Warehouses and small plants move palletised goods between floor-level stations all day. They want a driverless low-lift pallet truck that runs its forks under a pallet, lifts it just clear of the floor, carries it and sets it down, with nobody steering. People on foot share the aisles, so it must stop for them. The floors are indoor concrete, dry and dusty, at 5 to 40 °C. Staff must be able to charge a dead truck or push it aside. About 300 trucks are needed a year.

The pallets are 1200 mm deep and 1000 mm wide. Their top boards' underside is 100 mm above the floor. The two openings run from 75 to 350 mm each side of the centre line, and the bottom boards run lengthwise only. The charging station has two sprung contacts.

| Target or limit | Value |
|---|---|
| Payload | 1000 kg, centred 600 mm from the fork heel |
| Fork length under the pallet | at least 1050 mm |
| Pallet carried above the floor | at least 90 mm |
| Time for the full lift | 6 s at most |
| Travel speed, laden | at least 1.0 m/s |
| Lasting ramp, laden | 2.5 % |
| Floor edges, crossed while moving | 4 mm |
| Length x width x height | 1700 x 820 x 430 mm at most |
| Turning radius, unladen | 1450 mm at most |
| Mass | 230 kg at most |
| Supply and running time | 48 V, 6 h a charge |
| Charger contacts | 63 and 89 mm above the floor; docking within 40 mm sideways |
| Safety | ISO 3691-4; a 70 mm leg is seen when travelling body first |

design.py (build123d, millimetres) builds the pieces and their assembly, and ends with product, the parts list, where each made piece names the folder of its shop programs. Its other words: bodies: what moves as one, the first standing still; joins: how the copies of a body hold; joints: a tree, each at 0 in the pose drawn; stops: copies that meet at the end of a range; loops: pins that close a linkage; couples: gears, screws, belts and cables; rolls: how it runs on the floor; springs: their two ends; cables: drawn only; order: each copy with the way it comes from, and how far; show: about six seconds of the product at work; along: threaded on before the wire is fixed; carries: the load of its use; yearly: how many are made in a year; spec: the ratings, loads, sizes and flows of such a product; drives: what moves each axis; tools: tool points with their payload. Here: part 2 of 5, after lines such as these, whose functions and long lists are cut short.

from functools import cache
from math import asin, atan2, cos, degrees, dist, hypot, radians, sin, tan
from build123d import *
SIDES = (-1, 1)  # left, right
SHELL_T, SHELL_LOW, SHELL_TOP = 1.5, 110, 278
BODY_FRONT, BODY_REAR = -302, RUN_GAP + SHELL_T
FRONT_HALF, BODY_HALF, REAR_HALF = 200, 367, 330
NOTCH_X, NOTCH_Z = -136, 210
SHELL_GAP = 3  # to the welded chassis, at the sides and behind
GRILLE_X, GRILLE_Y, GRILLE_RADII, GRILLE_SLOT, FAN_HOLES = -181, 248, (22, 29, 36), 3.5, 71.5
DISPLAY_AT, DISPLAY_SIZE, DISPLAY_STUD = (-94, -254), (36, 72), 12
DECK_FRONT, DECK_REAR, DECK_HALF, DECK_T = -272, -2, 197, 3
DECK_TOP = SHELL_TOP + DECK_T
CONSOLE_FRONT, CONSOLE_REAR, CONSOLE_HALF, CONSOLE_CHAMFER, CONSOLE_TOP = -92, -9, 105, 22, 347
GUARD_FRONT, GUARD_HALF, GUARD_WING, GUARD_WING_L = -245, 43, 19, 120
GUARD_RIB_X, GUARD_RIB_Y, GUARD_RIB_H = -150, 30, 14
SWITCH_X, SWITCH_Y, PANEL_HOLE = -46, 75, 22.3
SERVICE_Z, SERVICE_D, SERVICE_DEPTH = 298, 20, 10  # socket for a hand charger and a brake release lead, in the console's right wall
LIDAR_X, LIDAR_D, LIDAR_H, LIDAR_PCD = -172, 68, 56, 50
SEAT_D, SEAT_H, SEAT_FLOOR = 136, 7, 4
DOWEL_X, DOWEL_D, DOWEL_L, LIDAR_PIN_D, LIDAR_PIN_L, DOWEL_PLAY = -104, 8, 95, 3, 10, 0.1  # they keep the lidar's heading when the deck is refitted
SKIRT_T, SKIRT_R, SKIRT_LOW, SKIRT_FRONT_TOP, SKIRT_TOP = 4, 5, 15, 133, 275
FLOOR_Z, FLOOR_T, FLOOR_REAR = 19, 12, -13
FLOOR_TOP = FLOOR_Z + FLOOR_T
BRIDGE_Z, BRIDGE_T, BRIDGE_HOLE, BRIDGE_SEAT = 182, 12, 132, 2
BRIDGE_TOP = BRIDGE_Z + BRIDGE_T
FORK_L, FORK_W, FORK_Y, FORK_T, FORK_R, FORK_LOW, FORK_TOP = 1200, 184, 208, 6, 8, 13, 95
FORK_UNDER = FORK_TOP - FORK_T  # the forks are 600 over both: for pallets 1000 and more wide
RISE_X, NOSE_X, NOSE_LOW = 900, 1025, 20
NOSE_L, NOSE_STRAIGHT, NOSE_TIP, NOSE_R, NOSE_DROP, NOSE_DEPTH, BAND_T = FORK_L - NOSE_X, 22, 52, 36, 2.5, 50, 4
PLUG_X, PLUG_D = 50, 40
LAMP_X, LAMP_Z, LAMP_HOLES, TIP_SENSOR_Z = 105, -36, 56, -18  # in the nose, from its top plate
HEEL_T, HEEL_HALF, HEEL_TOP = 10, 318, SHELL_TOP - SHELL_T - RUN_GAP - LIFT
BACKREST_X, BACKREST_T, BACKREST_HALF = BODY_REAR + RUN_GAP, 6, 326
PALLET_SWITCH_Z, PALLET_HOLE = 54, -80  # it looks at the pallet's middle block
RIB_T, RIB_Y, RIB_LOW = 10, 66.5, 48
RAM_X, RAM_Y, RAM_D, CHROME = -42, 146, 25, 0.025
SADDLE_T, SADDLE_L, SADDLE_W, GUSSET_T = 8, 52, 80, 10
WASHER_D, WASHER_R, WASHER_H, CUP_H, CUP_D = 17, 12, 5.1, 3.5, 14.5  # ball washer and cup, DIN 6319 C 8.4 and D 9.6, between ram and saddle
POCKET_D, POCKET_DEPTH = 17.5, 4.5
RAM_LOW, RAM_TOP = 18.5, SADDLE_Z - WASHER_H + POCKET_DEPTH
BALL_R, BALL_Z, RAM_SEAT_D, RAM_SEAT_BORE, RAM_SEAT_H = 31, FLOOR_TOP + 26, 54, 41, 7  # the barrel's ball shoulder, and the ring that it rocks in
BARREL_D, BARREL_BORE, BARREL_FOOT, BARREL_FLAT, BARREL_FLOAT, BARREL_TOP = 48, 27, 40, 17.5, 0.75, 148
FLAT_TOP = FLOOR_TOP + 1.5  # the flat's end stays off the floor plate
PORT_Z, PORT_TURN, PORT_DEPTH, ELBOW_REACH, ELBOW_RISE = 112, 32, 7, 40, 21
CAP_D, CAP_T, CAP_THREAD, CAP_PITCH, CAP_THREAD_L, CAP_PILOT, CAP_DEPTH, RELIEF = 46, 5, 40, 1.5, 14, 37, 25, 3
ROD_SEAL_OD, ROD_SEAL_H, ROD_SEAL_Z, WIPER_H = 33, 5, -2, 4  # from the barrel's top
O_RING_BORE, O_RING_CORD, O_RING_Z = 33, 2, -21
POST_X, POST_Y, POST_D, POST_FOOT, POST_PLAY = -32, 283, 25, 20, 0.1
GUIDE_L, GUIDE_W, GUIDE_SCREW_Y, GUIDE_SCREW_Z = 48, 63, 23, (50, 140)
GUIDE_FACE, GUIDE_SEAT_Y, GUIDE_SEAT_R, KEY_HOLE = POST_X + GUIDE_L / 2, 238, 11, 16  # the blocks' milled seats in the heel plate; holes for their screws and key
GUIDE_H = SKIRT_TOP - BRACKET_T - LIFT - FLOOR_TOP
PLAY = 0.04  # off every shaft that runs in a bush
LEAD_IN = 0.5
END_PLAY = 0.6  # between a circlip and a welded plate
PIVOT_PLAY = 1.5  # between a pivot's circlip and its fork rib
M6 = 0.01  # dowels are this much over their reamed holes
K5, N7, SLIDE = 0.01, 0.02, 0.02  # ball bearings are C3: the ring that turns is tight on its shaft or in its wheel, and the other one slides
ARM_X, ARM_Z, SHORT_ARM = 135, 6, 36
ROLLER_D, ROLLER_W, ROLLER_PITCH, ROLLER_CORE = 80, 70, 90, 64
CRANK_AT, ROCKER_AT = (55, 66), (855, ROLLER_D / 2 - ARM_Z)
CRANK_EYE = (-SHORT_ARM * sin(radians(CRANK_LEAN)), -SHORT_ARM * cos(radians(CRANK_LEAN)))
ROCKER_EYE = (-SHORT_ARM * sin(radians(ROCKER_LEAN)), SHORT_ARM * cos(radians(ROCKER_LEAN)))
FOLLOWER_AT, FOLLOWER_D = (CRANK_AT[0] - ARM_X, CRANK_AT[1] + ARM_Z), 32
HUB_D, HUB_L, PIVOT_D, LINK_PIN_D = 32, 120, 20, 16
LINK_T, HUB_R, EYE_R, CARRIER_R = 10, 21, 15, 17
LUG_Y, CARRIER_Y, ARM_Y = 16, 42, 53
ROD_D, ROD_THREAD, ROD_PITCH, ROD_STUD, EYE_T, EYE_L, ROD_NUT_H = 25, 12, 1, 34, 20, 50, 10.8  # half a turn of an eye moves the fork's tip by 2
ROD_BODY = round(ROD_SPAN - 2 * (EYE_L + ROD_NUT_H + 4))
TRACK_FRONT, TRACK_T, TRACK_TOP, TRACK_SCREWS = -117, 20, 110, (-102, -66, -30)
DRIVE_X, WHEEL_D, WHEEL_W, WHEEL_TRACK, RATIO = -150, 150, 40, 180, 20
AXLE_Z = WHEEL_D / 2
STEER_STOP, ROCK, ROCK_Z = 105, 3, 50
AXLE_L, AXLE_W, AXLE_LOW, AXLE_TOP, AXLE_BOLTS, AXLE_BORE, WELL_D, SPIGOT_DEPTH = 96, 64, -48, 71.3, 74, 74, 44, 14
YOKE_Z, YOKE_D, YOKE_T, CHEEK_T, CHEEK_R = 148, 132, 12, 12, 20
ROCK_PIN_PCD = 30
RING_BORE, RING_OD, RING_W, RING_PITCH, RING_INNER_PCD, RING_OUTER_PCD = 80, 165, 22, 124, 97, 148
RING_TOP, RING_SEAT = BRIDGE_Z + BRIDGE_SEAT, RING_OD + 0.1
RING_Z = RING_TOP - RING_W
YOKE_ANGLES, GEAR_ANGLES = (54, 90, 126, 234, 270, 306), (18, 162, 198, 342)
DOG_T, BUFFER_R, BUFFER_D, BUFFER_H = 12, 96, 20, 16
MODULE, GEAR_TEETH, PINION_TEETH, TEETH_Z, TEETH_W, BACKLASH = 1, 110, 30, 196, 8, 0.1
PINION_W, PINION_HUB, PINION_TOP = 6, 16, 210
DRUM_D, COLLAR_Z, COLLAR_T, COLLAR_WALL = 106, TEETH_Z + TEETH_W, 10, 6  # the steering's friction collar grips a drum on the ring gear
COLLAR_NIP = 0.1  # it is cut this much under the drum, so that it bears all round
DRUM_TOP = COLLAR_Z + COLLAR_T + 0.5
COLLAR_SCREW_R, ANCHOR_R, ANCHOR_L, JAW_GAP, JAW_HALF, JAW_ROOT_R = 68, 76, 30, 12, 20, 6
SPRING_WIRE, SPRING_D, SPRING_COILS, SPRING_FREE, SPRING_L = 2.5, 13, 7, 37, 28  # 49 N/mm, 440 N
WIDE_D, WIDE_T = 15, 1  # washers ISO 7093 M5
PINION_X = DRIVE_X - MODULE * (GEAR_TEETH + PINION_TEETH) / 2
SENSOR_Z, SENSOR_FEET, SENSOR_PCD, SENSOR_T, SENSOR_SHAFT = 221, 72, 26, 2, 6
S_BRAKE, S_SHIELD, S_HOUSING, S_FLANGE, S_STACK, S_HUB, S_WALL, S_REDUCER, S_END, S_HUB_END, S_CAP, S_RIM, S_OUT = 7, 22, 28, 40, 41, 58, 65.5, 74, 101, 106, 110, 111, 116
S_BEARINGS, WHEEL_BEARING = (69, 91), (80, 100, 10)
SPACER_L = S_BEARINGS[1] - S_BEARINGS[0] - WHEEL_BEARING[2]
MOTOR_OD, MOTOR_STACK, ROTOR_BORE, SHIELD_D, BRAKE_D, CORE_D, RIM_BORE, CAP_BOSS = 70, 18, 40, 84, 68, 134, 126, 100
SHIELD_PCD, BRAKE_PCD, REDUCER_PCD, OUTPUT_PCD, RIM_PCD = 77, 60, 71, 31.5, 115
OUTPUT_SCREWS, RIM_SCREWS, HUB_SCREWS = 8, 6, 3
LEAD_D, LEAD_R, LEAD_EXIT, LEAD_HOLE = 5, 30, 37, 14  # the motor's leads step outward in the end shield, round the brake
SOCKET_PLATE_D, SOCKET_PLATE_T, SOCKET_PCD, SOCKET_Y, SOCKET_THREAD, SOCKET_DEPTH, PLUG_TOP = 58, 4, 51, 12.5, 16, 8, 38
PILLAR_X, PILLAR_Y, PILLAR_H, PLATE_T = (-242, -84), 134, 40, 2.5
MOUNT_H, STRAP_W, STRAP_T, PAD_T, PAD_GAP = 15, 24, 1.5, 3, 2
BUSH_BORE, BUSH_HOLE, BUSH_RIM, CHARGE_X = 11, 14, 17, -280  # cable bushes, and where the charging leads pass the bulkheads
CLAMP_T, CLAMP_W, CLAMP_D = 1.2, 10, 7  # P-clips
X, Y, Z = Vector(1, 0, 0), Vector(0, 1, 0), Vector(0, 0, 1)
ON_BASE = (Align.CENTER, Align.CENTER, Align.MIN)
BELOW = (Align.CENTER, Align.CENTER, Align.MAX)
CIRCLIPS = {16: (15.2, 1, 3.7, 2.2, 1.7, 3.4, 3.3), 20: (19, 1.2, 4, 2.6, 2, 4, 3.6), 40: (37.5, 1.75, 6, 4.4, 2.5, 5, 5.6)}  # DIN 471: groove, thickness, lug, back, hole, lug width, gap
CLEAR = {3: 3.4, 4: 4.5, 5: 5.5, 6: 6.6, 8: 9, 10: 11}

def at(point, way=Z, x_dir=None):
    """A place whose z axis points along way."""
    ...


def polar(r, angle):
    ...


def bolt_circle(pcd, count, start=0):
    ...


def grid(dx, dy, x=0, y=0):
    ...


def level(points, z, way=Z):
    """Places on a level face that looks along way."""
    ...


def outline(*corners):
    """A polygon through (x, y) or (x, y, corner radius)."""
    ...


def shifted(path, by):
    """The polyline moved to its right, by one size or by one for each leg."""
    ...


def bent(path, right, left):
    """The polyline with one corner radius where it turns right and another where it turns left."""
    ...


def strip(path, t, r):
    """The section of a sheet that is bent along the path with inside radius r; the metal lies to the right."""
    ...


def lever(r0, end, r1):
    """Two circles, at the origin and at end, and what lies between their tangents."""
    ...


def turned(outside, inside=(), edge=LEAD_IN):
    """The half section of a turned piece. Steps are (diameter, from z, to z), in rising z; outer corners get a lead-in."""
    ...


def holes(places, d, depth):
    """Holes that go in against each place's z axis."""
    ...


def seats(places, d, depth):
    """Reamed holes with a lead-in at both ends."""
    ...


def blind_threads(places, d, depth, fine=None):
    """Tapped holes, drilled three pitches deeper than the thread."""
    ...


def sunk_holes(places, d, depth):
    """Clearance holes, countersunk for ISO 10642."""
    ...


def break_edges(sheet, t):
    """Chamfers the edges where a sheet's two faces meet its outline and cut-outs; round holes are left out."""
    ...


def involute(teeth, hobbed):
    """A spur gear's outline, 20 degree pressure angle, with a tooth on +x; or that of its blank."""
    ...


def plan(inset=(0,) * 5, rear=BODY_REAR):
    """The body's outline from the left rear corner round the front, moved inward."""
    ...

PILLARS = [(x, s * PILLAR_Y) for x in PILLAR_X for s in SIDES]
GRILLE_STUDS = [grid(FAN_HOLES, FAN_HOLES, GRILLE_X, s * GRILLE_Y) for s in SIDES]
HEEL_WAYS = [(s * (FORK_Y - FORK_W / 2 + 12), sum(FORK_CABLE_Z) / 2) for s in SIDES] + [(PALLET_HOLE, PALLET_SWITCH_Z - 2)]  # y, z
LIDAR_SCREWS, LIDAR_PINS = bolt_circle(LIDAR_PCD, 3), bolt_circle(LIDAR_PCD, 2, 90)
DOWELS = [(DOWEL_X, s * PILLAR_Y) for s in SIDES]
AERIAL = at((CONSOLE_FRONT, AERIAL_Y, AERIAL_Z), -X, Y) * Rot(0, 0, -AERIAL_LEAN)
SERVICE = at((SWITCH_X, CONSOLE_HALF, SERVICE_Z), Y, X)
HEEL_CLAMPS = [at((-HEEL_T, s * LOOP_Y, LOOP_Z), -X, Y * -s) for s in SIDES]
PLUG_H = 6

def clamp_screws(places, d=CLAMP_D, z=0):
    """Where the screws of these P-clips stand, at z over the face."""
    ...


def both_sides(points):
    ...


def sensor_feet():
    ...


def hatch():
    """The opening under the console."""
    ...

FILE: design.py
def make_shell_top(brushed=True):
    with BuildPart() as top:
        extrude(Plane.XZ * strip([(BODY_FRONT, SHELL_TOP), (BODY_REAR, SHELL_TOP), (BODY_REAR, NOTCH_Z)], SHELL_T, SHELL_T), BODY_HALF, both=True)
        extrude(outline(*bent(plan(), 2 * SHELL_T, SHELL_T)), SHELL_TOP, mode=Mode.INTERSECT)
        with BuildSketch(Plane.XY.offset(SHELL_TOP)):
            with Locations((sum(PILLAR_X) / 2, 0)):
                RectangleRounded(PILLAR_X[1] - PILLAR_X[0] - 24, 2 * DECK_HALF - 30, 12)  # service opening under the deck
            add(hatch())
            with Locations(DISPLAY_AT):
                Rectangle(DISPLAY_SIZE[0] - 5.6, DISPLAY_SIZE[1] - 5.6)
            with Locations(*both_sides([(GRILLE_X, GRILLE_Y)])):
                for r in GRILLE_RADII:
                    for start in range(14, 360, 90):
                        SlotArc(CenterArc((0, 0), r, start, 62), GRILLE_SLOT)
            with Locations(*PILLARS):
                SlotCenterToCenter(SHELL_GAP, CLEAR[5])
        extrude(amount=-SHELL_T, mode=Mode.SUBTRACT)
        holes(level(GRILLE_STUDS[0] + GRILLE_STUDS[1], SHELL_TOP), 4, SHELL_T)
        if brushed:
            break_edges(top, SHELL_T)
    return top.part


def make_deck(brushed=True):
    with BuildPart() as deck:
        with BuildSketch():
            with Locations(((DECK_FRONT + DECK_REAR) / 2, 0)):
                RectangleRounded(DECK_REAR - DECK_FRONT, 2 * DECK_HALF, 3)
            add(hatch(), mode=Mode.SUBTRACT)
        extrude(amount=DECK_T)
        holes(level(PILLARS, DECK_T), CLEAR[5], DECK_T)
        holes(level([(LIDAR_X + x, y) for x, y in LIDAR_SCREWS], DECK_T), CLEAR[4], DECK_T)
        holes(level([(LIDAR_X, 0)], DECK_T), 24, DECK_T)
        holes(level(DOWELS, DECK_T), DOWEL_D + DOWEL_PLAY, DECK_T)
        holes(level([(LIDAR_X + x, y) for x, y in LIDAR_PINS], DECK_T), LIDAR_PIN_D, DECK_T)
        if brushed:
            break_edges(deck, DECK_T)
    return deck.part


def console_plan(rear):
    half = [(CONSOLE_FRONT, CONSOLE_HALF - CONSOLE_CHAMFER), (CONSOLE_FRONT + CONSOLE_CHAMFER, CONSOLE_HALF), (rear, CONSOLE_HALF)]
    return [(x, -y) for x, y in half[::-1]] + half


def make_console_wall():
    under, rear = CONSOLE_TOP - DECK_T, CONSOLE_REAR - DECK_T
    with BuildPart() as wall:
        extrude(Pos(0, 0, DECK_TOP) * strip(console_plan(rear), DECK_T, DECK_T), under - DECK_TOP)
        extrude(Plane.XZ * outline((rear, under), (rear - DECK_T, under), (rear, under - DECK_T)), CONSOLE_HALF, both=True, mode=Mode.SUBTRACT)  # clears the guard's bend
        with Locations(*[(CONSOLE_FRONT, s * GUARD_RIB_Y, under) for s in SIDES]):
            Box(4 * DECK_T, DECK_T + 0.5, GUARD_RIB_H, align=BELOW, mode=Mode.SUBTRACT)  # the guard's ribs pass
        holes([AERIAL], 6.8, DECK_T)
        holes([SERVICE], SERVICE_D + 0.3, DECK_T)
    return wall.part


def make_lidar_guard():
    """The console's top and back, with the tongue that roofs the lidar."""
    wing_y, wing_z = polar(GUARD_WING, 45)
    roof = [(-GUARD_HALF - wing_y, CONSOLE_TOP - wing_z), (-GUARD_HALF, CONSOLE_TOP), (GUARD_HALF, CONSOLE_TOP), (GUARD_HALF + wing_y, CONSOLE_TOP - wing_z)]
    with BuildPart() as guard:
        extrude(Plane.XZ * strip([(CONSOLE_FRONT, CONSOLE_TOP), (CONSOLE_REAR, CONSOLE_TOP), (CONSOLE_REAR, DECK_TOP)], DECK_T, DECK_T), CONSOLE_HALF, both=True)
        extrude(outline(*bent(console_plan(CONSOLE_REAR), 2 * DECK_T, DECK_T)), CONSOLE_TOP, mode=Mode.INTERSECT)
        extrude(Plane.YZ.offset(GUARD_FRONT) * strip(roof, DECK_T, DECK_T), GUARD_WING_L)
        with Locations((GUARD_FRONT, 0, CONSOLE_TOP)):
            Box(CONSOLE_FRONT - GUARD_FRONT, 2 * GUARD_HALF - 12, DECK_T, align=(Align.MIN, Align.CENTER, Align.MAX))
        holes(level([(SWITCH_X, k * SWITCH_Y) for k in (-1, 0, 1)], CONSOLE_TOP), PANEL_HOLE, DECK_T)
    return guard.part


def make_guard_rib():
    """Under the guard's neck, so that its tongue bears a hand's weight."""
    rear = CONSOLE_REAR - 2 * DECK_T
    with BuildPart() as rib:
        extrude(Plane.XZ * outline((GUARD_RIB_X, 0), (GUARD_RIB_X, -5), (CONSOLE_FRONT - 12, -GUARD_RIB_H), (rear, -GUARD_RIB_H), (rear, 0)), DECK_T / 2, both=True)
    return rib.part


def make_lidar_seat():
    with BuildPart() as seat:
        revolve(turned([(SEAT_D, 0, SEAT_H)], [(24, 0, SEAT_FLOOR), (SEAT_D - 22, SEAT_FLOOR, SEAT_H)], 1), Axis.Z)
        holes(level(LIDAR_SCREWS, SEAT_FLOOR), CLEAR[4], SEAT_FLOOR)
        holes(level(LIDAR_PINS, SEAT_FLOOR), CLEAR[3], SEAT_FLOOR)
    return seat.part


# ---- Fork frame

def make_left_fork(brushed=True):
    half = FORK_W / 2
    with BuildPart() as fork:
        extrude(Plane.YZ * strip([(-half, FORK_LOW), (-half, FORK_TOP), (half, FORK_TOP), (half, FORK_LOW)], FORK_T, FORK_R), NOSE_X)
        extrude(Plane.XZ * outline((RISE_X, FORK_LOW), (NOSE_X, FORK_LOW), (NOSE_X, NOSE_LOW)), half, both=True, mode=Mode.SUBTRACT)
        holes([at((x, half, z), Y) for x, z in (CRANK_AT, ROCKER_AT)], PIVOT_D + 1, FORK_T)  # the pivot pins go in here
        if brushed:
            break_edges(fork, FORK_T)
    return fork.part


def make_right_fork(brushed=True):
    with BuildPart() as fork:
        add(mirror(make_left_fork(brushed), Plane.XZ, mode=Mode.PRIVATE))
    return fork.part


def nose_plan(start=0):
    half = [(start, FORK_W / 2), (NOSE_STRAIGHT, FORK_W / 2, NOSE_R), (NOSE_L, NOSE_TIP, NOSE_R)]
    return half + [(x, -y, *r) for x, y, *r in half[::-1]]


def make_nose_top():
    with BuildPart() as top:
        extrude(outline(*nose_plan()), FORK_T)
        holes(level([(PLUG_X, 0)], FORK_T), PLUG_D, FORK_T)
    return top.part


def make_nose_band():
    deep = FORK_UNDER - NOSE_LOW
    lean, taper = deep * tan(radians(NOSE_DROP)), degrees(atan2(FORK_W / 2 - NOSE_TIP, NOSE_L - NOSE_STRAIGHT))
    with BuildPart() as band:
        extrude(strip([c[:2] for c in nose_plan()], BAND_T, NOSE_R - BAND_T), -deep)
        extrude(Plane.XZ * outline((0, 0), (0, -deep), (lean, -deep)), FORK_W, both=True, mode=Mode.SUBTRACT)  # meets the channel's square end
        for s in SIDES:  # the lower edge rises along each flank
            flank = Pos(NOSE_STRAIGHT, s * FORK_W / 2, 0) * Rot(0, 0, -s * taper) * Plane.XZ.location
            extrude(flank * outline((8, -deep), (NOSE_L, -deep), (NOSE_L, 6 - FORK_T - NOSE_DEPTH), (NOSE_L - 45, -NOSE_DEPTH)), NOSE_TIP + 10, both=True, mode=Mode.SUBTRACT)
        holes([at((NOSE_L, 0, TIP_SENSOR_Z), X)], 12, BAND_T)  # M12 x 1 for the range sensor
    return band.part


def make_lamp_plate():
    inside = outline(*shifted([c[:2] for c in nose_plan()], BAND_T))
    with BuildPart() as plate:
        with BuildSketch():
            with Locations((LAMP_X, 0)):
                Rectangle(44, FORK_W)
            add(inside, mode=Mode.INTERSECT)
        extrude(amount=BAND_T)
        holes(level([(LAMP_X, s * LAMP_HOLES / 2) for s in SIDES], BAND_T), 4, BAND_T)
    return plate.part


def make_fork_rib(brushed=True):
    x, z = ROCKER_AT
    with BuildPart() as rib:
        extrude(Plane.XZ * outline((0, FORK_UNDER), (0, RIB_LOW - 4), (CRANK_AT[0] + 60, RIB_LOW - 4), (CRANK_AT[0] + 100, RIB_LOW), (x - 130, RIB_LOW, 40),
                                   (x - 20, z - 19, 20), (x + 22, z - 19, 16), (x + 36, FORK_UNDER)), RIB_T / 2, both=True)
        seats([at((u, RIB_T / 2, v), Y) for u, v in (CRANK_AT, ROCKER_AT)], PIVOT_D, RIB_T)
        if brushed:
            break_edges(rib, RIB_T)
    return rib.part


def guide_screws(x):
    return [at((x, s * POST_Y + e * GUIDE_SCREW_Y, z), -X) for s in SIDES for e in SIDES for z in GUIDE_SCREW_Z]


def make_heel_plate(milled=True):
    with BuildPart() as plate:
        with BuildSketch(Plane.YZ):
            with Locations((0, (FORK_LOW + HEEL_TOP) / 2)):
                RectangleRounded(2 * HEEL_HALF, HEEL_TOP - FORK_LOW, 5)
            with Locations(*[(s * FORK_Y, FORK_LOW) for s in SIDES]):
                RectangleRounded(48, 2 * (FORK_UNDER - FORK_LOW), 2, mode=Mode.SUBTRACT)  # the bell cranks pass
            with Locations(*HEEL_WAYS):
                Circle(BUSH_HOLE / 2, mode=Mode.SUBTRACT)  # the cables of forks and pallet switch pass
        extrude(amount=-HEEL_T)
        for s in SIDES if milled else ():  # both seats are cut in one plane after welding; their ledges take the force at the top stop
            seat = outline((s * GUIDE_SEAT_Y, FLOOR_TOP, GUIDE_SEAT_R), (s * HEEL_HALF, FLOOR_TOP), (s * HEEL_HALF, HEEL_TOP), (s * GUIDE_SEAT_Y, HEEL_TOP))
            extrude(Plane.YZ.offset(GUIDE_FACE) * seat, HEEL_T, dir=-X, mode=Mode.SUBTRACT)
        holes(guide_screws(-HEEL_T), 8, HEEL_T)
        holes(clamp_screws(HEEL_CLAMPS), 4, HEEL_T)
    return plate.part


def make_backrest(brushed=True):
    with BuildPart() as plate:
        with BuildSketch(Plane.YZ):
            with Locations((0, (SKIRT_LOW + NOTCH_Z - 1) / 2)):
                RectangleRounded(2 * BACKREST_HALF, NOTCH_Z - 1 - SKIRT_LOW, 3)
            with Locations(*[(s * FORK_Y, 0) for s in SIDES]):
                RectangleRounded(FORK_W + 1, 2 * FORK_TOP, FORK_R + FORK_T, mode=Mode.SUBTRACT)
        extrude(amount=BACKREST_T)
        holes([at((BACKREST_T, 0, PALLET_SWITCH_Z), X)], 14, BACKREST_T)
        if brushed:
            break_edges(plate, BACKREST_T)
    return plate.part


def make_saddle():
    with BuildPart() as saddle:
        extrude(outline((0, -SADDLE_W / 2), (0, SADDLE_W / 2), (-SADDLE_L, SADDLE_W / 2, 3), (-SADDLE_L, -SADDLE_W / 2, 3)), SADDLE_T)
        sunk_holes(level([(RAM_X + HEEL_T, 0)], SADDLE_T), 5, SADDLE_T)
    return saddle.part


def make_gusset():
    with BuildPart() as gusset:
        extrude(Plane.XZ * outline((0, 0), (4 - SADDLE_L, 0), (4 - SADDLE_L, -10), (-10, -56), (0, -56)), GUSSET_T / 2, both=True)
    return gusset.part


# ---- Lift

def make_guide_block():
    with BuildPart() as block:
        Box(GUIDE_L, GUIDE_W, GUIDE_H, align=ON_BASE)
        seats(level([(0, 0)], GUIDE_H), POST_D + 3, GUIDE_H)
        holes([at((-GUIDE_L / 2, e * GUIDE_SCREW_Y, z - FLOOR_TOP), -X) for e in SIDES for z in GUIDE_SCREW_Z], CLEAR[8], GUIDE_L)
    return block.part


def make_guide_post():
    foot, groove = POST_FOOT - PLAY, FLOOR_Z - END_PLAY
    with BuildPart() as post:
        revolve(turned([(foot, SKIRT_LOW, groove - 1.3), (POST_FOOT - 1, groove - 1.3, groove), (foot, groove, FLOOR_TOP), (POST_D - POST_PLAY, FLOOR_TOP, SKIRT_TOP)]), Axis.Z)
    return post.part


def make_ram_barrel():
    foot, groove, neck, pocket = BARREL_FOOT - 0.1, FLOOR_Z - END_PLAY, BARREL_TOP - CAP_THREAD_L, BARREL_TOP - CAP_DEPTH - 0.5
    with BuildPart() as barrel:
        revolve(turned([(foot, FORK_LOW, groove - 1.9), (37.5, groove - 1.9, groove), (foot, groove, FLOOR_TOP), (BARREL_D, FLOOR_TOP, BARREL_TOP)],
                       [(BARREL_BORE, RAM_LOW - 1, pocket), (CAP_PILOT, pocket, neck - RELIEF), (CAP_THREAD + 0.4, neck - RELIEF, neck), (CAP_THREAD, neck, BARREL_TOP)]), Axis.Z)
        with Locations((0, 0, neck - RELIEF)):  # leads the O-ring in, from the thread's core
            Cone(CAP_PILOT / 2, CAP_THREAD / 2 - 0.54 * CAP_PITCH, 2, align=BELOW, mode=Mode.SUBTRACT)
        with BuildSketch(Plane.XZ):  # the ball shoulder
            with Locations((foot / 2, FLOOR_TOP)):
                Rectangle(BARREL_D / 2, BALL_Z - FLOOR_TOP, align=(Align.MIN, Align.MIN))
            with Locations((0, BALL_Z)):
                Circle(BALL_R, mode=Mode.SUBTRACT)
        revolve(axis=Axis.Z, mode=Mode.SUBTRACT)
        with Locations((-BARREL_FLAT, 0, FLAT_TOP)):
            Box(BARREL_D, BARREL_D, FLAT_TOP, align=(Align.MAX, Align.CENTER, Align.MAX), mode=Mode.SUBTRACT)
        holes([at((BARREL_D / 2, 0, PORT_Z), X)], 10, 12)  # oil port M10 x 1 for a taper stud, DIN 3852-1 form Z
    return barrel.part

def make_ram_seat():
    """Greased bronze ring with a 90 degree cone for the barrel's ball shoulder. It floats on the floor plate."""
    mouth = FLOOR_TOP + RAM_SEAT_H - BALL_Z + BALL_R / sin(radians(45))
    with BuildPart() as seat:
        revolve(turned([(RAM_SEAT_D, 0, RAM_SEAT_H)], [(RAM_SEAT_BORE, 0, RAM_SEAT_H)]), Axis.Z)
        with Locations((0, 0, RAM_SEAT_H)):
            Cone(mouth - RAM_SEAT_H, mouth, RAM_SEAT_H, align=BELOW, mode=Mode.SUBTRACT)
    return seat.part


def make_ram_cap():
    """Bronze gland. It guides the ram over 20 mm at full lift, and backs the seal with a sharp edge and a gap of 0.02."""
    with BuildPart() as cap:
        revolve(turned([(CAP_PILOT - 0.05, -CAP_DEPTH, -CAP_THREAD_L), (CAP_THREAD, -CAP_THREAD_L, -RELIEF), (CAP_THREAD - 1.6 * CAP_PITCH, -RELIEF, 0), (CAP_D, 0, CAP_T)],
                       [(RAM_D, -CAP_DEPTH, CAP_T - WIPER_H), (ROD_SEAL_OD, CAP_T - WIPER_H, CAP_T)]), Axis.Z)
        holes(level([(0, 0)], ROD_SEAL_Z), ROD_SEAL_OD, ROD_SEAL_H + 1)  # groove for a rod seal 25 x 33 x 5
        with BuildSketch(Plane.XY.offset(O_RING_Z)):  # groove for an O-ring 33 x 2
            Circle(CAP_PILOT / 2)
            Circle(CAP_PILOT / 2 - 0.75 * O_RING_CORD, mode=Mode.SUBTRACT)
        extrude(amount=0.7 * O_RING_CORD, both=True, mode=Mode.SUBTRACT)
        holes(level(bolt_circle(CAP_THREAD, 2), CAP_T), 3, 3)  # for a pin spanner
    return cap.part


def make_ram():
    top = RAM_TOP - RAM_LOW
    with BuildPart() as ram:
        revolve(turned([(RAM_D - PLAY - 2 * CHROME, 0, top)], [(POCKET_D, top - POCKET_DEPTH, top)], 1), Axis.Z)
        blind_threads(level([(0, 0)], top - POCKET_DEPTH), 5, 13)
    return ram.part


TRACK_END, TRACK_SLOT = FOLLOWER_AT[0] - 2, FOLLOWER_D + 0.1


def make_track(stock=0):
    """stock is what the laser leaves on the slot's faces."""
    with BuildPart() as track:
        with BuildSketch(Plane.XZ):
            add(outline((TRACK_FRONT, FLOOR_TOP), (FLOOR_REAR, FLOOR_TOP), (FLOOR_REAR, TRACK_TOP - 8), (FLOOR_REAR - 40, TRACK_TOP), (TRACK_FRONT, TRACK_TOP, 12)))
            with Locations((0, FOLLOWER_AT[1])):
                SlotCenterToCenter(-2 * TRACK_END, TRACK_SLOT - 2 * stock, mode=Mode.SUBTRACT)
            with Locations((FLOOR_REAR, FOLLOWER_AT[1])):
                RegularPolygon(TRACK_SLOT / 2 + 2, 4, mode=Mode.SUBTRACT)  # lead-in
        extrude(amount=TRACK_T / 2, both=True)
        blind_threads(level([(u, 0) for u in TRACK_SCREWS], FLOOR_TOP, -Z), 10, 15)
    return track.part


# ---- Linkage

def make_pivot_hub():
    with BuildPart() as hub:
        revolve(turned([(HUB_D, -HUB_L / 2, HUB_L / 2)], [(PIVOT_D + 3, -HUB_L / 2, HUB_L / 2)]), Axis.Z)
    return hub.part


def link_plate(*ends):
    """A lever that is welded on a pivot hub; ends are (centre, outside radius, bore)."""
    with BuildPart() as plate:
        with BuildSketch(Plane.XZ) as shape:
            for centre, r, bore in ends:
                add(lever(HUB_R, centre, r))
            Circle(HUB_D / 2 + 0.1, mode=Mode.SUBTRACT)
        extrude(amount=LINK_T / 2, both=True)
        for (x, z), r, bore in ends:
            seats([at((x, LINK_T / 2, z), Y)], bore, LINK_T)
    return plate.part


def make_crank_plate():
    return link_plate(((-ARM_X, ARM_Z), EYE_R, LINK_PIN_D), (CRANK_EYE, EYE_R, LINK_PIN_D))


def make_rocker_lug():
    return link_plate((ROCKER_EYE, EYE_R, LINK_PIN_D))


def make_rocker_arm():
    return link_plate(((ARM_X, ARM_Z), CARRIER_R, LINK_PIN_D + 2))


def grooved_pin(d, grip, groove, width, play=END_PLAY):
    """A pin with a DIN 471 groove outside each end of its grip."""
    a = grip / 2 + play
    b, c = a + width, a + 3.4
    with BuildPart() as pin:
        revolve(turned([(d - PLAY, -c, -b), (groove, -b, -a), (d - PLAY, -a, a), (groove, a, b), (d - PLAY, b, c)]), Axis.Z)
    return pin.part


def make_pivot_pin():
    return grooved_pin(PIVOT_D, 2 * RIB_Y + RIB_T, 19, 1.3, PIVOT_PLAY)


def make_link_pin():
    return grooved_pin(LINK_PIN_D, 2 * LUG_Y + LINK_T, 15.2, 1.1)


def make_follower():
    with BuildPart() as roller:
        revolve(turned([(FOLLOWER_D, -TRACK_T / 2, TRACK_T / 2)], [(LINK_PIN_D + 2, -TRACK_T / 2, TRACK_T / 2)]), Axis.Z)
    return roller.part


def make_push_rod():
    """Quenched and tempered bar. It pushes with 15 kN; it would buckle at 52."""
    a, b, neck = ROD_BODY / 2, ROD_BODY / 2 + ROD_STUD, ROD_THREAD - 1.6 * ROD_PITCH
    with BuildPart() as rod:
        revolve(turned([(ROD_THREAD, -b, -a - RELIEF), (neck, -a - RELIEF, -a), (ROD_D, -a, a), (neck, a, a + RELIEF), (ROD_THREAD, a + RELIEF, b)]), Axis.Z)
    return rod.part


def make_rod_eye():
    with BuildPart() as eye:
        with BuildSketch(Plane.XZ):
            Circle(EYE_R)
            Rectangle(EYE_L, 24, align=(Align.MIN, Align.CENTER))
        extrude(amount=EYE_T / 2, both=True)
        seats([at((0, EYE_T / 2, 0), Y)], LINK_PIN_D + 2, EYE_T)
        blind_threads([at((EYE_L, 0, 0), X)], ROD_THREAD, 25, ROD_PITCH)
    return eye.part


def make_carrier_plate():
    with BuildPart() as plate:
        with BuildSketch(Plane.XZ):
            SlotCenterToCenter(ROLLER_PITCH, 2 * CARRIER_R)
        extrude(amount=LINK_T / 2, both=True)
        seats([at((e * ROLLER_PITCH / 2, LINK_T / 2, 0), Y) for e in SIDES], PIVOT_D, LINK_T)
        seats([at((0, LINK_T / 2, 0), Y)], LINK_PIN_D, LINK_T)
        holes(level([(k * ROLLER_PITCH / 2, 0) for k in (-1, 0, 1)], CARRIER_R), 4, 2 * CARRIER_R)
    return plate.part


def make_trunnion():
    with BuildPart() as pin:
        revolve(turned([(LINK_PIN_D - PLAY, -LINK_T / 2, ARM_Y - CARRIER_Y + LINK_T / 2)]), Axis.Z)
        holes([at((0, LINK_PIN_D / 2, 0), Y)], 4, LINK_PIN_D)
    return pin.part


def make_roller_axle():
    half = CARRIER_Y + LINK_T / 2
    with BuildPart() as axle:
        revolve(turned([(PIVOT_D - SLIDE, -half, half)]), Axis.Z)
        holes([at((0, PIVOT_D / 2, s * CARRIER_Y), Y) for s in SIDES], 4, PIVOT_D)
    return axle.part


def make_roller_core():
    half = ROLLER_W / 2
    with BuildPart() as core:
        revolve(turned([(ROLLER_CORE, -half, half)], [(47 - N7, -half, 14 - half), (41, 14 - half, half - 14), (47 - N7, half - 14, half)]), Axis.Z)
    return core.part


def tread(d, core, width):
    """A polyurethane tread, crowned by its draft and rounded at both edges."""
    r, half = d / 2, width / 2
    flank = r - half * tan(radians(0.6))
    with BuildPart() as tyre:
        revolve(Plane.XZ * outline((core / 2, -half), (flank, -half, 3), (r, 0), (flank, half, 3), (core / 2, half)), Axis.Z)
    return tyre.part


def make_roller_tread():
    return tread(ROLLER_D, ROLLER_CORE, ROLLER_W - 2)


# ---- Drive unit

def make_wheel_tread():
    return tread(WHEEL_D, CORE_D, WHEEL_W)


def make_wheel_rim():
    """Carries the tread; it is changed with it, while hub and gearbox stay shut."""
    with BuildPart() as rim:
        revolve(turned([(CORE_D, S_BEARINGS[0], S_RIM), (CORE_D - 3, S_RIM, S_OUT)], [(RIM_BORE, S_BEARINGS[0], S_RIM), (CAP_BOSS + 0.5, S_RIM, S_OUT)]), Axis.Z)
        sunk_holes(level(bolt_circle(RIM_PCD, RIM_SCREWS), S_OUT), 5, S_OUT - S_RIM)
    return rim.part


def hub_screws():
    return bolt_circle(RIM_PCD, HUB_SCREWS, 180 / RIM_SCREWS)


def make_wheel_hub():
    seat, shoulder = WHEEL_BEARING[1] - N7, S_BEARINGS[1] - SPACER_L
    with BuildPart() as hub:
        revolve(turned([(RIM_BORE - 0.05, S_HUB, S_HUB_END)], [(110, S_HUB, S_HUB + 8), (seat, S_HUB + 8, shoulder), (95, shoulder, S_BEARINGS[1]), (seat, S_BEARINGS[1], S_HUB_END)]), Axis.Z)
        blind_threads(level(bolt_circle(RIM_PCD, RIM_SCREWS), S_HUB_END), 5, 12)
        blind_threads(level(hub_screws(), S_HUB_END), 4, 9)
    return hub.part


def make_bearing_spacer():
    with BuildPart() as spacer:
        revolve(turned([(85, 0, SPACER_L)], [(WHEEL_BEARING[0] + 0.1, 0, SPACER_L)], 0.3), Axis.Z)
    return spacer.part


def make_wheel_cap():
    with BuildPart() as cap:
        revolve(turned([(WHEEL_BEARING[1] - 0.1, S_END + 0.3, S_HUB_END), (RIM_BORE - 0.2, S_HUB_END, S_RIM), (CAP_BOSS, S_RIM, S_OUT)], [(94, S_END + 0.3, S_CAP)]), Axis.Z)
        sunk_holes(level(bolt_circle(OUTPUT_PCD, OUTPUT_SCREWS), S_OUT), 5, S_OUT - S_CAP)
        sunk_holes(level(hub_screws(), S_RIM), 4, S_RIM - S_HUB_END)
        holes(level(bolt_circle(RIM_PCD, RIM_SCREWS), S_RIM), CLEAR[5], S_RIM - S_HUB_END)
    return cap.part


def make_motor_housing():
    face, stack_end = AXLE_W / 2, S_STACK + MOTOR_STACK
    with BuildPart() as housing:
        revolve(turned([(SHIELD_D - 0.05, S_HOUSING, face), (118, face, S_FLANGE), (90, S_FLANGE, S_BEARINGS[0] - 2), (85, S_BEARINGS[0] - 2, S_BEARINGS[0]), (WHEEL_BEARING[0] - SLIDE, S_BEARINGS[0], S_END)],
                       [(MOTOR_OD + 0.05, S_HOUSING, stack_end), (MOTOR_OD - 2, stack_end, S_WALL), (24 + SLIDE, S_WALL, S_WALL + 6), (20, S_WALL + 6, S_REDUCER), (62.05, S_REDUCER, S_END)]), Axis.Z)
        holes(level(grid(AXLE_BOLTS, AXLE_BOLTS), S_FLANGE), CLEAR[6], S_FLANGE - face)
        blind_threads(level(bolt_circle(SHIELD_PCD, 4, 45), S_HOUSING, -Z), 3, 6)
        blind_threads(level(bolt_circle(REDUCER_PCD, 6), S_END), 4, 8)
    return housing.part


def make_end_shield():
    with BuildPart() as shield:
        revolve(turned([(SHIELD_D - 1, S_SHIELD, S_HOUSING), (MOTOR_OD, S_HOUSING, S_HOUSING + 2)], [(20, S_SHIELD, S_SHIELD + 1.7), (24 + SLIDE, S_SHIELD + 1.7, S_HOUSING + 2)]), Axis.Z)  # 0.3 of end float
        holes(level(bolt_circle(SHIELD_PCD, 4, 45), S_SHIELD, -Z), CLEAR[3], S_HOUSING - S_SHIELD)
        holes(level(bolt_circle(BRAKE_PCD, 3, 30), S_SHIELD, -Z), 3, 8)
        holes(level([(0, (LEAD_R + LEAD_EXIT - 1) / 2)], S_SHIELD, -Z), LEAD_HOLE, 8)  # the motor leads pass
    return shield.part


SHAFT_END, FLAT_DEPTH = 10, 1
SHAFT_FLATS = ((3, S_SHIELD - 2), (S_REDUCER + 1, S_REDUCER + 14))


def make_rotor_shaft():
    rotor = S_STACK - 2
    with BuildPart() as shaft:
        revolve(turned([(SHAFT_END - 0.02, SHAFT_FLATS[0][0], S_SHIELD + 2), (12 + K5, S_SHIELD + 2, S_HOUSING + 2), (15, S_HOUSING + 2, rotor - 3), (44, rotor - 3, rotor), (ROTOR_BORE - 0.03, rotor, rotor + MOTOR_STACK + 4),
                        (15, rotor + MOTOR_STACK + 4, S_WALL), (12 + K5, S_WALL, S_WALL + 6.5), (SHAFT_END - 0.02, S_WALL + 6.5, SHAFT_FLATS[1][1])], edge=0.3), Axis.Z)
        for a, b in SHAFT_FLATS:  # they drive the brake and the sun gear
            with Locations((0, SHAFT_END / 2, (a + b) / 2)):
                Box(SHAFT_END, 2 * FLAT_DEPTH, b - a, mode=Mode.SUBTRACT)
    return shaft.part


def make_axle_block():
    faces = [at((0, s * AXLE_W / 2, 0), Y * s, X) for s in SIDES]
    with BuildPart() as block:
        with Locations((0, 0, AXLE_LOW)):
            Box(AXLE_L, AXLE_W, AXLE_TOP - AXLE_LOW, align=ON_BASE)
        holes(faces[:1], AXLE_BORE, AXLE_W)
        holes(faces, SHIELD_D, SPIGOT_DEPTH)
        with Locations(*faces):
            Cone(SHIELD_D / 2, SHIELD_D / 2 + LEAD_IN, LEAD_IN, align=BELOW, mode=Mode.SUBTRACT)
        holes(level([(0, 0)], AXLE_TOP), WELL_D, AXLE_TOP)  # cable well
        seats([at((AXLE_L / 2, 0, ROCK_Z), X)], PIVOT_D + 3, AXLE_L)
        blind_threads([f * Pos(x, y) for f in faces for x, y in grid(AXLE_BOLTS, AXLE_BOLTS)], 6, 14)
        blind_threads(level(bolt_circle(SOCKET_PCD, 2), AXLE_TOP), 3, 6)
    return block.part


def make_socket_plate():
    """Lid of the cable well, with a socket for each hub drive."""
    with BuildPart() as plate:
        Cylinder(SOCKET_PLATE_D / 2, SOCKET_PLATE_T, align=ON_BASE)
        holes(level([(0, s * SOCKET_Y) for s in SIDES], SOCKET_PLATE_T), SOCKET_THREAD, SOCKET_PLATE_T)
        holes(level(bolt_circle(SOCKET_PCD, 2), SOCKET_PLATE_T), CLEAR[3], SOCKET_PLATE_T)
    return plate.part


def make_yoke_disc():
    top = YOKE_Z + YOKE_T
    with BuildPart() as disc:
        revolve(turned([(YOKE_D, YOKE_Z, top), (RING_PITCH - 12, top, RING_Z), (RING_BORE - 0.05, RING_Z, RING_Z + 4)], [(64, YOKE_Z, RING_Z + 4)]), Axis.Z)
        sunk_holes(level([polar(RING_INNER_PCD / 2, a) for a in YOKE_ANGLES], YOKE_Z, -Z), 5, RING_Z - YOKE_Z)
    return disc.part


def make_yoke_cheek():
    with BuildPart() as cheek:
        with BuildSketch():
            Circle(CHEEK_R)
            Rectangle(2 * CHEEK_R, YOKE_Z - AXLE_Z - ROCK_Z, align=(Align.CENTER, Align.MIN))
        extrude(amount=CHEEK_T)
        seats(level([(0, 0)], CHEEK_T), PIVOT_D, CHEEK_T)
        holes(level(bolt_circle(ROCK_PIN_PCD, 3, 90), CHEEK_T), 4, CHEEK_T)
    return cheek.part


def make_rocking_pin():
    with BuildPart() as pin:
        revolve(turned([(PIVOT_D - PLAY, -23, CHEEK_T), (2 * CHEEK_R, CHEEK_T, CHEEK_T + 4)]), Axis.Z)
        holes(level(bolt_circle(ROCK_PIN_PCD, 3, 90), CHEEK_T + 4), CLEAR[4], 4)
    return pin.part


def make_stop_dog():
    r, top = YOKE_D / 2, YOKE_Z + YOKE_T - 1
    with BuildPart() as dog:
        extrude(Plane.XZ * outline((r, YOKE_Z), (BUFFER_R + 10, YOKE_Z, 10), (BUFFER_R + 10, BRIDGE_Z - 4, 2), (BUFFER_R - 10, BRIDGE_Z - 4, 2), (BUFFER_R - 10, top, 2), (r, top)), DOG_T / 2, both=True)
    return dog.part


def make_ring_gear(hobbed=True):
    bore = 70
    with BuildPart() as gear:
        revolve(turned([(RING_BORE - 0.1, RING_TOP - 3, RING_TOP), (DRUM_D, RING_TOP, DRUM_TOP)], [(bore, RING_TOP - 3, DRUM_TOP)]), Axis.Z)
        extrude(Pos(0, 0, TEETH_Z) * involute(GEAR_TEETH, hobbed), TEETH_W)
        holes(level([(0, 0)], TEETH_Z + TEETH_W), bore, TEETH_W)
        holes(level([polar(RING_INNER_PCD / 2, a) for a in GEAR_ANGLES], DRUM_TOP), CLEAR[5], DRUM_TOP - RING_TOP)
    return gear.part


def make_friction_collar():
    """Slit band of phenolic fabric laminate, which a spring draws round the drum. The drum drags one of its jaws against a pin, which slackens that end,
    so it slips both ways at 440 N x 68 mm x (1 - e^(-5.9 mu)): 21 N m dry (mu 0.2), and still 13 N m if it gets oily."""
    neck, tip = COLLAR_SCREW_R - WIDE_D / 2 - JAW_ROOT_R / 2, ANCHOR_R + DOWEL_D / 2
    half = [(0, DRUM_D / 2), (neck - JAW_HALF + 6, 2 * JAW_HALF - 2), (neck, JAW_HALF, JAW_ROOT_R), (tip, JAW_HALF, 3)]
    with BuildPart() as collar:
        with BuildSketch():
            Circle(DRUM_D / 2 + COLLAR_WALL)
            add(outline(*[(x, -y, *r) for x, y, *r in half], *half[::-1]))
            Circle((DRUM_D - COLLAR_NIP) / 2, mode=Mode.SUBTRACT)
            Rectangle(2 * tip, JAW_GAP, align=(Align.MIN, Align.CENTER), mode=Mode.SUBTRACT)
        extrude(amount=COLLAR_T)
        holes([at((COLLAR_SCREW_R, JAW_HALF, COLLAR_T / 2), Y)], CLEAR[5], 2 * JAW_HALF)
    return collar.part


def make_collar_spring():
    with BuildPart() as spring:
        Cylinder(SPRING_D / 2, SPRING_L, align=ON_BASE)
        holes(level([(0, 0)], SPRING_L), SPRING_D - 2 * SPRING_WIRE, SPRING_L)
    return spring.part


PINION_SCREW = at((PINION_HUB / 2, 0, (TEETH_Z + PINION_W + PINION_TOP) / 2), X)


def make_pinion(hobbed=True):
    with BuildPart() as pinion:
        extrude(Pos(0, 0, TEETH_Z) * involute(PINION_TEETH, hobbed), PINION_W)
        with Locations((0, 0, TEETH_Z)):
            Cylinder(PINION_HUB / 2, PINION_TOP - TEETH_Z, align=ON_BASE)
        holes(level([(0, 0)], PINION_TOP), SENSOR_SHAFT, PINION_TOP - TEETH_Z)
        holes([PINION_SCREW], 3, PINION_HUB / 2)
    return pinion.part


def make_sensor_bracket():
    top, leg, foot = SENSOR_Z - BRIDGE_TOP, 26, SENSOR_FEET / 2 + 7
    with BuildPart() as bracket:
        extrude(Plane.YZ.offset(-4) * strip([(-foot, SENSOR_T), (-leg, SENSOR_T), (-leg, top), (leg, top), (leg, SENSOR_T), (foot, SENSOR_T)], SENSOR_T, SENSOR_T), 16, both=True)
        holes(level([(0, 0)], top), 12, SENSOR_T)
        holes(level(bolt_circle(SENSOR_PCD, 3, 180), top), CLEAR[3], SENSOR_T)
        with BuildSketch():  # slotted, to set the mesh
            with Locations(*[(x - PINION_X, y) for x, y in sensor_feet()]):
                SlotOverall(7, CLEAR[4])
        extrude(amount=SENSOR_T, mode=Mode.SUBTRACT)
    return bracket.part


# ---- Standard parts

@cache
def screw(head, d, length):
    """A socket screw: "cap" ISO 4762, "button" ISO 7380, "sunk" ISO 10642 or "set" ISO 4026."""
    r, top = d / 2, {"cap": d, "button": 0.55 * d}.get(head, 0)
    crown = {"cap": [(r, 0), (0.75 * d + 0.5, 0), (0.75 * d + 0.5, 0.9 * d), (0.65 * d + 0.5, d)], "button": [(r, 0), (0.95 * d, 0), (0.95 * d, 0.08 * d), (0.72 * d, 0.38 * d), (0.4 * d, top)],
             "sunk": [(r, -0.62 * d), (1.12 * d, 0)], "set": [(r, 0)]}[head]
    with BuildPart() as part:
        revolve(Plane.XZ * outline((0, -length), (r - 0.4, -length), (r, 0.4 - length), *crown, (0, top)), Axis.Z)
        with BuildSketch(Plane.XY.offset(top)):
            RegularPolygon({"cap": 0.4, "set": 0.25}.get(head, 0.3) * d, 6, major_radius=False)
        extrude(amount=-0.4 * d, mode=Mode.SUBTRACT)
    return part.part


@cache
def ring(bore, od, width):
    """A bush, shim, sleeve or spring pin."""
    with BuildPart() as part:
        Cylinder(od / 2, width, align=ON_BASE)
        if bore:
            holes(level([(0, 0)], width), bore, width)
    return part.part


@cache
def nut(d, flats, height):
    with BuildPart() as part:
        with BuildSketch():
            RegularPolygon(flats / 2, 6, major_radius=False)
            Circle(d / 2, mode=Mode.SUBTRACT)
        extrude(amount=height)
    return part.part


@cache
def standoff(d, flats, height, stud, depth):
    with BuildPart() as part:
        with BuildSketch():
            RegularPolygon(flats / 2, 6, major_radius=False)
        extrude(amount=height)
        Cylinder(d / 2, stud, align=BELOW)
        holes(level([(0, 0)], height), d, depth)
    return part.part


@cache
def circlip(shaft):
    """DIN 471, as it sits in its groove."""
    groove, t, lug, back, hole, wide, gap = CIRCLIPS[shaft]
    inner, across = groove / 2, (gap + wide) / 2
    down = ((inner + lug - hole) ** 2 - across**2) ** 0.5
    with BuildPart() as part:
        with BuildSketch() as flat:
            with Locations((0, 0.2 * back)):
                Circle(inner + 0.8 * back)
            with Locations(*[(s * across, -0.6 * inner) for s in SIDES]):
                Rectangle(wide, inner + lug, align=(Align.CENTER, Align.MAX))
            Circle(inner + lug, mode=Mode.INTERSECT)
            Circle(inner, mode=Mode.SUBTRACT)
            Rectangle(gap, inner + 2 * lug, align=(Align.CENTER, Align.MAX), mode=Mode.SUBTRACT)
            fillet(flat.vertices(), 0.15 * back)
            with Locations(*[(s * across, -down) for s in SIDES]):
                Circle(hole / 2, mode=Mode.SUBTRACT)
        extrude(amount=t)
    return part.part


def make_spring_pin():
    """ISO 8752, 4 x 30."""
    with BuildPart() as pin:
        Cylinder(2, 30, align=BELOW)
        chamfer(pin.edges().filter_by(GeomType.CIRCLE), 0.75, 0.4)
        holes(level([(0, 0)], 0), 2.4, 30)
        with Locations((0, -2, 0)):
            Box(0.48, 4, 30, align=BELOW, mode=Mode.SUBTRACT)
    return pin.part


@cache
def ball_bearing(bore, od, width, outer):
    """One ring of a sealed deep groove bearing."""
    split = bore + 0.32 * (od - bore)
    with BuildPart() as part:
        add(ring(split + 0.55, od, width) if outer else ring(bore, split, width))
        if outer:
            chamfer(part.edges().filter_by(GeomType.CIRCLE).sort_by(SortBy.RADIUS)[-2:], 0.3)
    return part.part


@cache
def bearing_ring(bore, od, width, outer):
    mid, h, c = (bore + od) / 4, min((od - bore) / 8, width / 4), width / 2
    wall, gap = (od / 2, 0.15) if outer else (bore / 2, -0.15)
    side = mid + gap if od > 150 else mid + gap * h / 0.3
    with BuildPart() as part:
        revolve(Plane.XZ * outline((wall, 0, 0.3), (side, 0), (side, c - h), (mid + h + gap / 3, c), (side, c + h), (side, width), (wall, width, 0.3)), Axis.Z)
    return part.part


def make_swivel_ring(outer):
    with BuildPart() as part:
        add(bearing_ring(RING_BORE, RING_OD, RING_W, outer))
        holes(level(bolt_circle(RING_OUTER_PCD if outer else RING_INNER_PCD, 10, 18), RING_W), 5, RING_W)
    return part.part


@cache
def lip_seal(bore, od, width):
    """A U-section seal that is open toward +z, with its lip as it stands before fitting."""
    r, w = bore / 2, (od - bore) / 2
    shape = ((0.1, 0), (1, 0), (1, 1), (0.75, 1), (0.6, 0.45), (0.4, 0.45), (0.25, 1), (0.1, 1), (-0.1, 0.8), (0.1, 0.5))
    with BuildPart() as seal:
        revolve(Plane.XZ * outline(*[(r + a * w, b * width) for a, b in shape]), Axis.Z)
    return seal.part


def make_ram_seal():
    """U-cup, open toward +z, with its lips as they stand before fitting."""
    r, w, h = RAM_D / 2, (ROD_SEAL_OD - RAM_D) / 2, ROD_SEAL_H
    inner = ((0.5, 0.55), (0.3, 1), (0.12, 1), (-0.1, 0.82), (0.05, 0.4), (0.02, 0.06), (0.07, 0))
    with BuildPart() as seal:
        revolve(Plane.XZ * outline(*[(r + a * w, b * h) for a, b in inner], *[(r + w - a * w, b * h) for a, b in inner[:0:-1]]), Axis.Z)
    return seal.part


def make_cap_seal():
    with BuildPart() as seal:
        Torus((O_RING_BORE + O_RING_CORD) / 2, O_RING_CORD / 2)
    return seal.part


@cache
def dowel(d, length):
    """ISO 2338, m6."""
    with BuildPart() as pin:
        Cylinder((d + M6) / 2, length, align=ON_BASE)
        chamfer(pin.edges().filter_by(GeomType.CIRCLE), 0.1 * d)
    return pin.part


@cache
def p_clip(d):
    """Drawn shut; the cable runs along y, and the screw is at +x."""
    r = d / 2 + CLAMP_T
    with BuildPart() as clip:
        with BuildSketch(Plane.XZ):
            Rectangle(d / 2 + 13, 2 * CLAMP_T, align=(Align.MIN, Align.MIN))
            with Locations((0, r + 0.01)):
                Circle(r)
                Circle(d / 2, mode=Mode.SUBTRACT)
        extrude(amount=CLAMP_W / 2, both=True)
        fillet(clip.edges().filter_by(Axis.Z).group_by(Axis.X)[-1], 0.4 * CLAMP_W)
        holes(clamp_screws([Pos()], d, 2 * CLAMP_T), 4.4, 2 * CLAMP_T)
    return clip.part


@cache
def flanged(bore, od, length, rim, t):
    """A bush that reaches from z = 0 down, with a flange above."""
    with BuildPart() as part:
        revolve(turned([(od, -length, 0), (rim, 0, t)], [(bore, -length, t)], 0.3), Axis.Z)
    return part.part


def make_ball_cup():
    """DIN 6319 D 9.6, with a 120 degree cone."""
    with BuildPart() as cup:
        add(ring(9.6, WASHER_D, CUP_H))
        with Locations((0, 0, CUP_H)):
            Cone(CUP_D / 2 - CUP_H / tan(radians(30)), CUP_D / 2, CUP_H, align=BELOW, mode=Mode.SUBTRACT)
    return cup.part


def make_ball_washer():
    """DIN 6319 C 8.4, as it lies in its cup."""
    centre = CUP_H - CUP_D / 2 * tan(radians(30)) + WASHER_R / cos(radians(30))
    with BuildPart() as washer:
        add(ring(8.4, WASHER_D, WASHER_H))
        with Locations((0, 0, centre)):
            Sphere(WASHER_R, mode=Mode.INTERSECT)
    return washer.part


def make_pack_mount():
    with BuildPart() as part:
        Cylinder(7.5, MOUNT_H, align=ON_BASE)
        with Locations((0, 0, MOUNT_H / 2)):
            Cylinder(2, MOUNT_H + 20)
    return part.part


# ---- Bought units

def d_bore(z, depth):
    """A 10 mm bore with a flat, for the rotor shaft."""
    with Locations((0, 0, z)):
        Cylinder(5, depth, align=ON_BASE, mode=Mode.SUBTRACT)
    with Locations((0, 4.52, z)):
        Box(7, 1, depth, align=ON_BASE)


def make_stator():
    with BuildPart() as stator:
        revolve(turned([(MOTOR_OD, 0, MOTOR_STACK)], [(51, 0, MOTOR_STACK)], 0.2), Axis.Z)
        with PolarLocations(25.5, 18):
            Box(2.4, 1.2, MOTOR_STACK, align=ON_BASE, mode=Mode.SUBTRACT)
    return stator.part


def make_windings():
    with BuildPart() as coils:
        for z in (-5, MOTOR_STACK):
            revolve(turned([(MOTOR_OD - 4, z, z + 5)], [(53.5, z, z + 5)], 1), Axis.Z)
        step = (S_SHIELD + S_HOUSING) / 2 - S_STACK
        with Locations((0, LEAD_R, -5)):  # sleeve of the leads, through the end shield
            Cylinder(LEAD_D / 2, -5 - step, align=BELOW)
        with BuildSketch(Plane.XY.offset(step)):
            SlotCenterPoint((0, (LEAD_R + LEAD_EXIT) / 2), (0, LEAD_EXIT), LEAD_D)
        extrude(amount=LEAD_D / 2, both=True)
    return coils.part


def make_rotor():
    with BuildPart() as rotor:
        revolve(turned([(49.8, -2, MOTOR_STACK + 2)], [(ROTOR_BORE, -2, MOTOR_STACK + 2)], 0.2), Axis.Z)
        with PolarLocations(24.9, 20):
            Box(5, 0.5, 2 * MOTOR_STACK + 4, mode=Mode.SUBTRACT)
    return rotor.part


def make_reducer_ring():
    with BuildPart() as part:
        revolve(turned([(62, S_REDUCER + 1, S_END), (85, S_END, S_END + 4)], [(54, S_REDUCER + 1, S_END + 1), (45, S_END + 1, S_END + 4)]), Axis.Z)
        holes(level(bolt_circle(REDUCER_PCD, 6), S_END + 4), CLEAR[4], 4)
    return part.part


def make_reducer_carrier():
    with BuildPart() as part:
        revolve(turned([(52, S_REDUCER + 15, S_END), (44, S_END, S_CAP)]), Axis.Z)
        with Locations((0, 0, S_REDUCER + 2)), PolarLocations(17.9, 3):
            Cylinder(8.7, 13, align=ON_BASE)  # first-stage planets
        holes(level(bolt_circle(OUTPUT_PCD, OUTPUT_SCREWS), S_CAP), 5, 10)
    return part.part


def make_reducer_sun():
    with BuildPart() as part:
        with Locations((0, 0, S_REDUCER + 1)):
            Cylinder(9, 13, align=ON_BASE)
        d_bore(S_REDUCER + 1, 13)
    return part.part


def make_brake_body():
    with BuildPart() as part:
        revolve(turned([(BRAKE_D, S_BRAKE, S_SHIELD)], [(16, S_BRAKE, S_SHIELD - 6), (53, S_SHIELD - 6, S_SHIELD - 2), (16, S_SHIELD - 2, S_SHIELD)]), Axis.Z)
        holes(level(bolt_circle(BRAKE_PCD, 3, 30), S_SHIELD), CLEAR[3], S_SHIELD - S_BRAKE)
        holes(level([(0, 16), (0, -16)], S_BRAKE, -Z), 3, 6)
    return part.part


def make_brake_disc():
    with BuildPart() as part:
        revolve(turned([(15, S_BRAKE + 3, S_SHIELD - 5.8), (52, S_SHIELD - 5.8, S_SHIELD - 2.2)]), Axis.Z)
        d_bore(S_BRAKE + 3, S_SHIELD - S_BRAKE - 5.2)
    return part.part


def make_encoder_head():
    with BuildPart() as part:
        revolve(turned([(38, S_BRAKE - 4, S_BRAKE)], [(22, S_BRAKE - 4, S_BRAKE)], 0.3), Axis.Z)
        holes(level([(0, 16), (0, -16)], S_BRAKE), CLEAR[3], 4)
    return part.part


def make_encoder_ring():
    with BuildPart() as part:
        with Locations((0, 0, S_BRAKE - 4)):
            Cylinder(10.5, 3.5, align=ON_BASE)
        d_bore(S_BRAKE - 4, 3.5)
    return part.part


def make_axle_socket():
    with BuildPart() as part:
        revolve(turned([(SOCKET_THREAD, -SOCKET_DEPTH, 0), (20, 0, 2), (17, 2, 12)]), Axis.Z)
    return part.part


def make_axle_plug():
    with BuildPart() as part:
        revolve(turned([(21, 3, 17), (18, 17, PLUG_TOP - 8), (14, PLUG_TOP - 8, PLUG_TOP)], [(17, 3, 12)]), Axis.Z)
    return part.part


def make_angle_sensor():
    with BuildPart() as part:
        revolve(turned([(11.8, -2, 0), (36, 0, 24)], [(6.1, -2, 10), (10.2, 10, 14.2)]), Axis.Z)
        holes(level(bolt_circle(SENSOR_PCD, 3, 180), 0, -Z), 3, 6)
    return part.part


def make_angle_sensor_shaft():
    with BuildPart() as part:
        revolve(turned([(SENSOR_SHAFT, TEETH_Z - SENSOR_Z, 10.1), (10, 10.1, 14.1)], edge=0.3), Axis.Z)
    return part.part


def plugs(places, size=(9, 9)):
    with Locations(*[at(p[:3], p[3]) for p in places]):
        Box(*size, PLUG_H, align=ON_BASE)
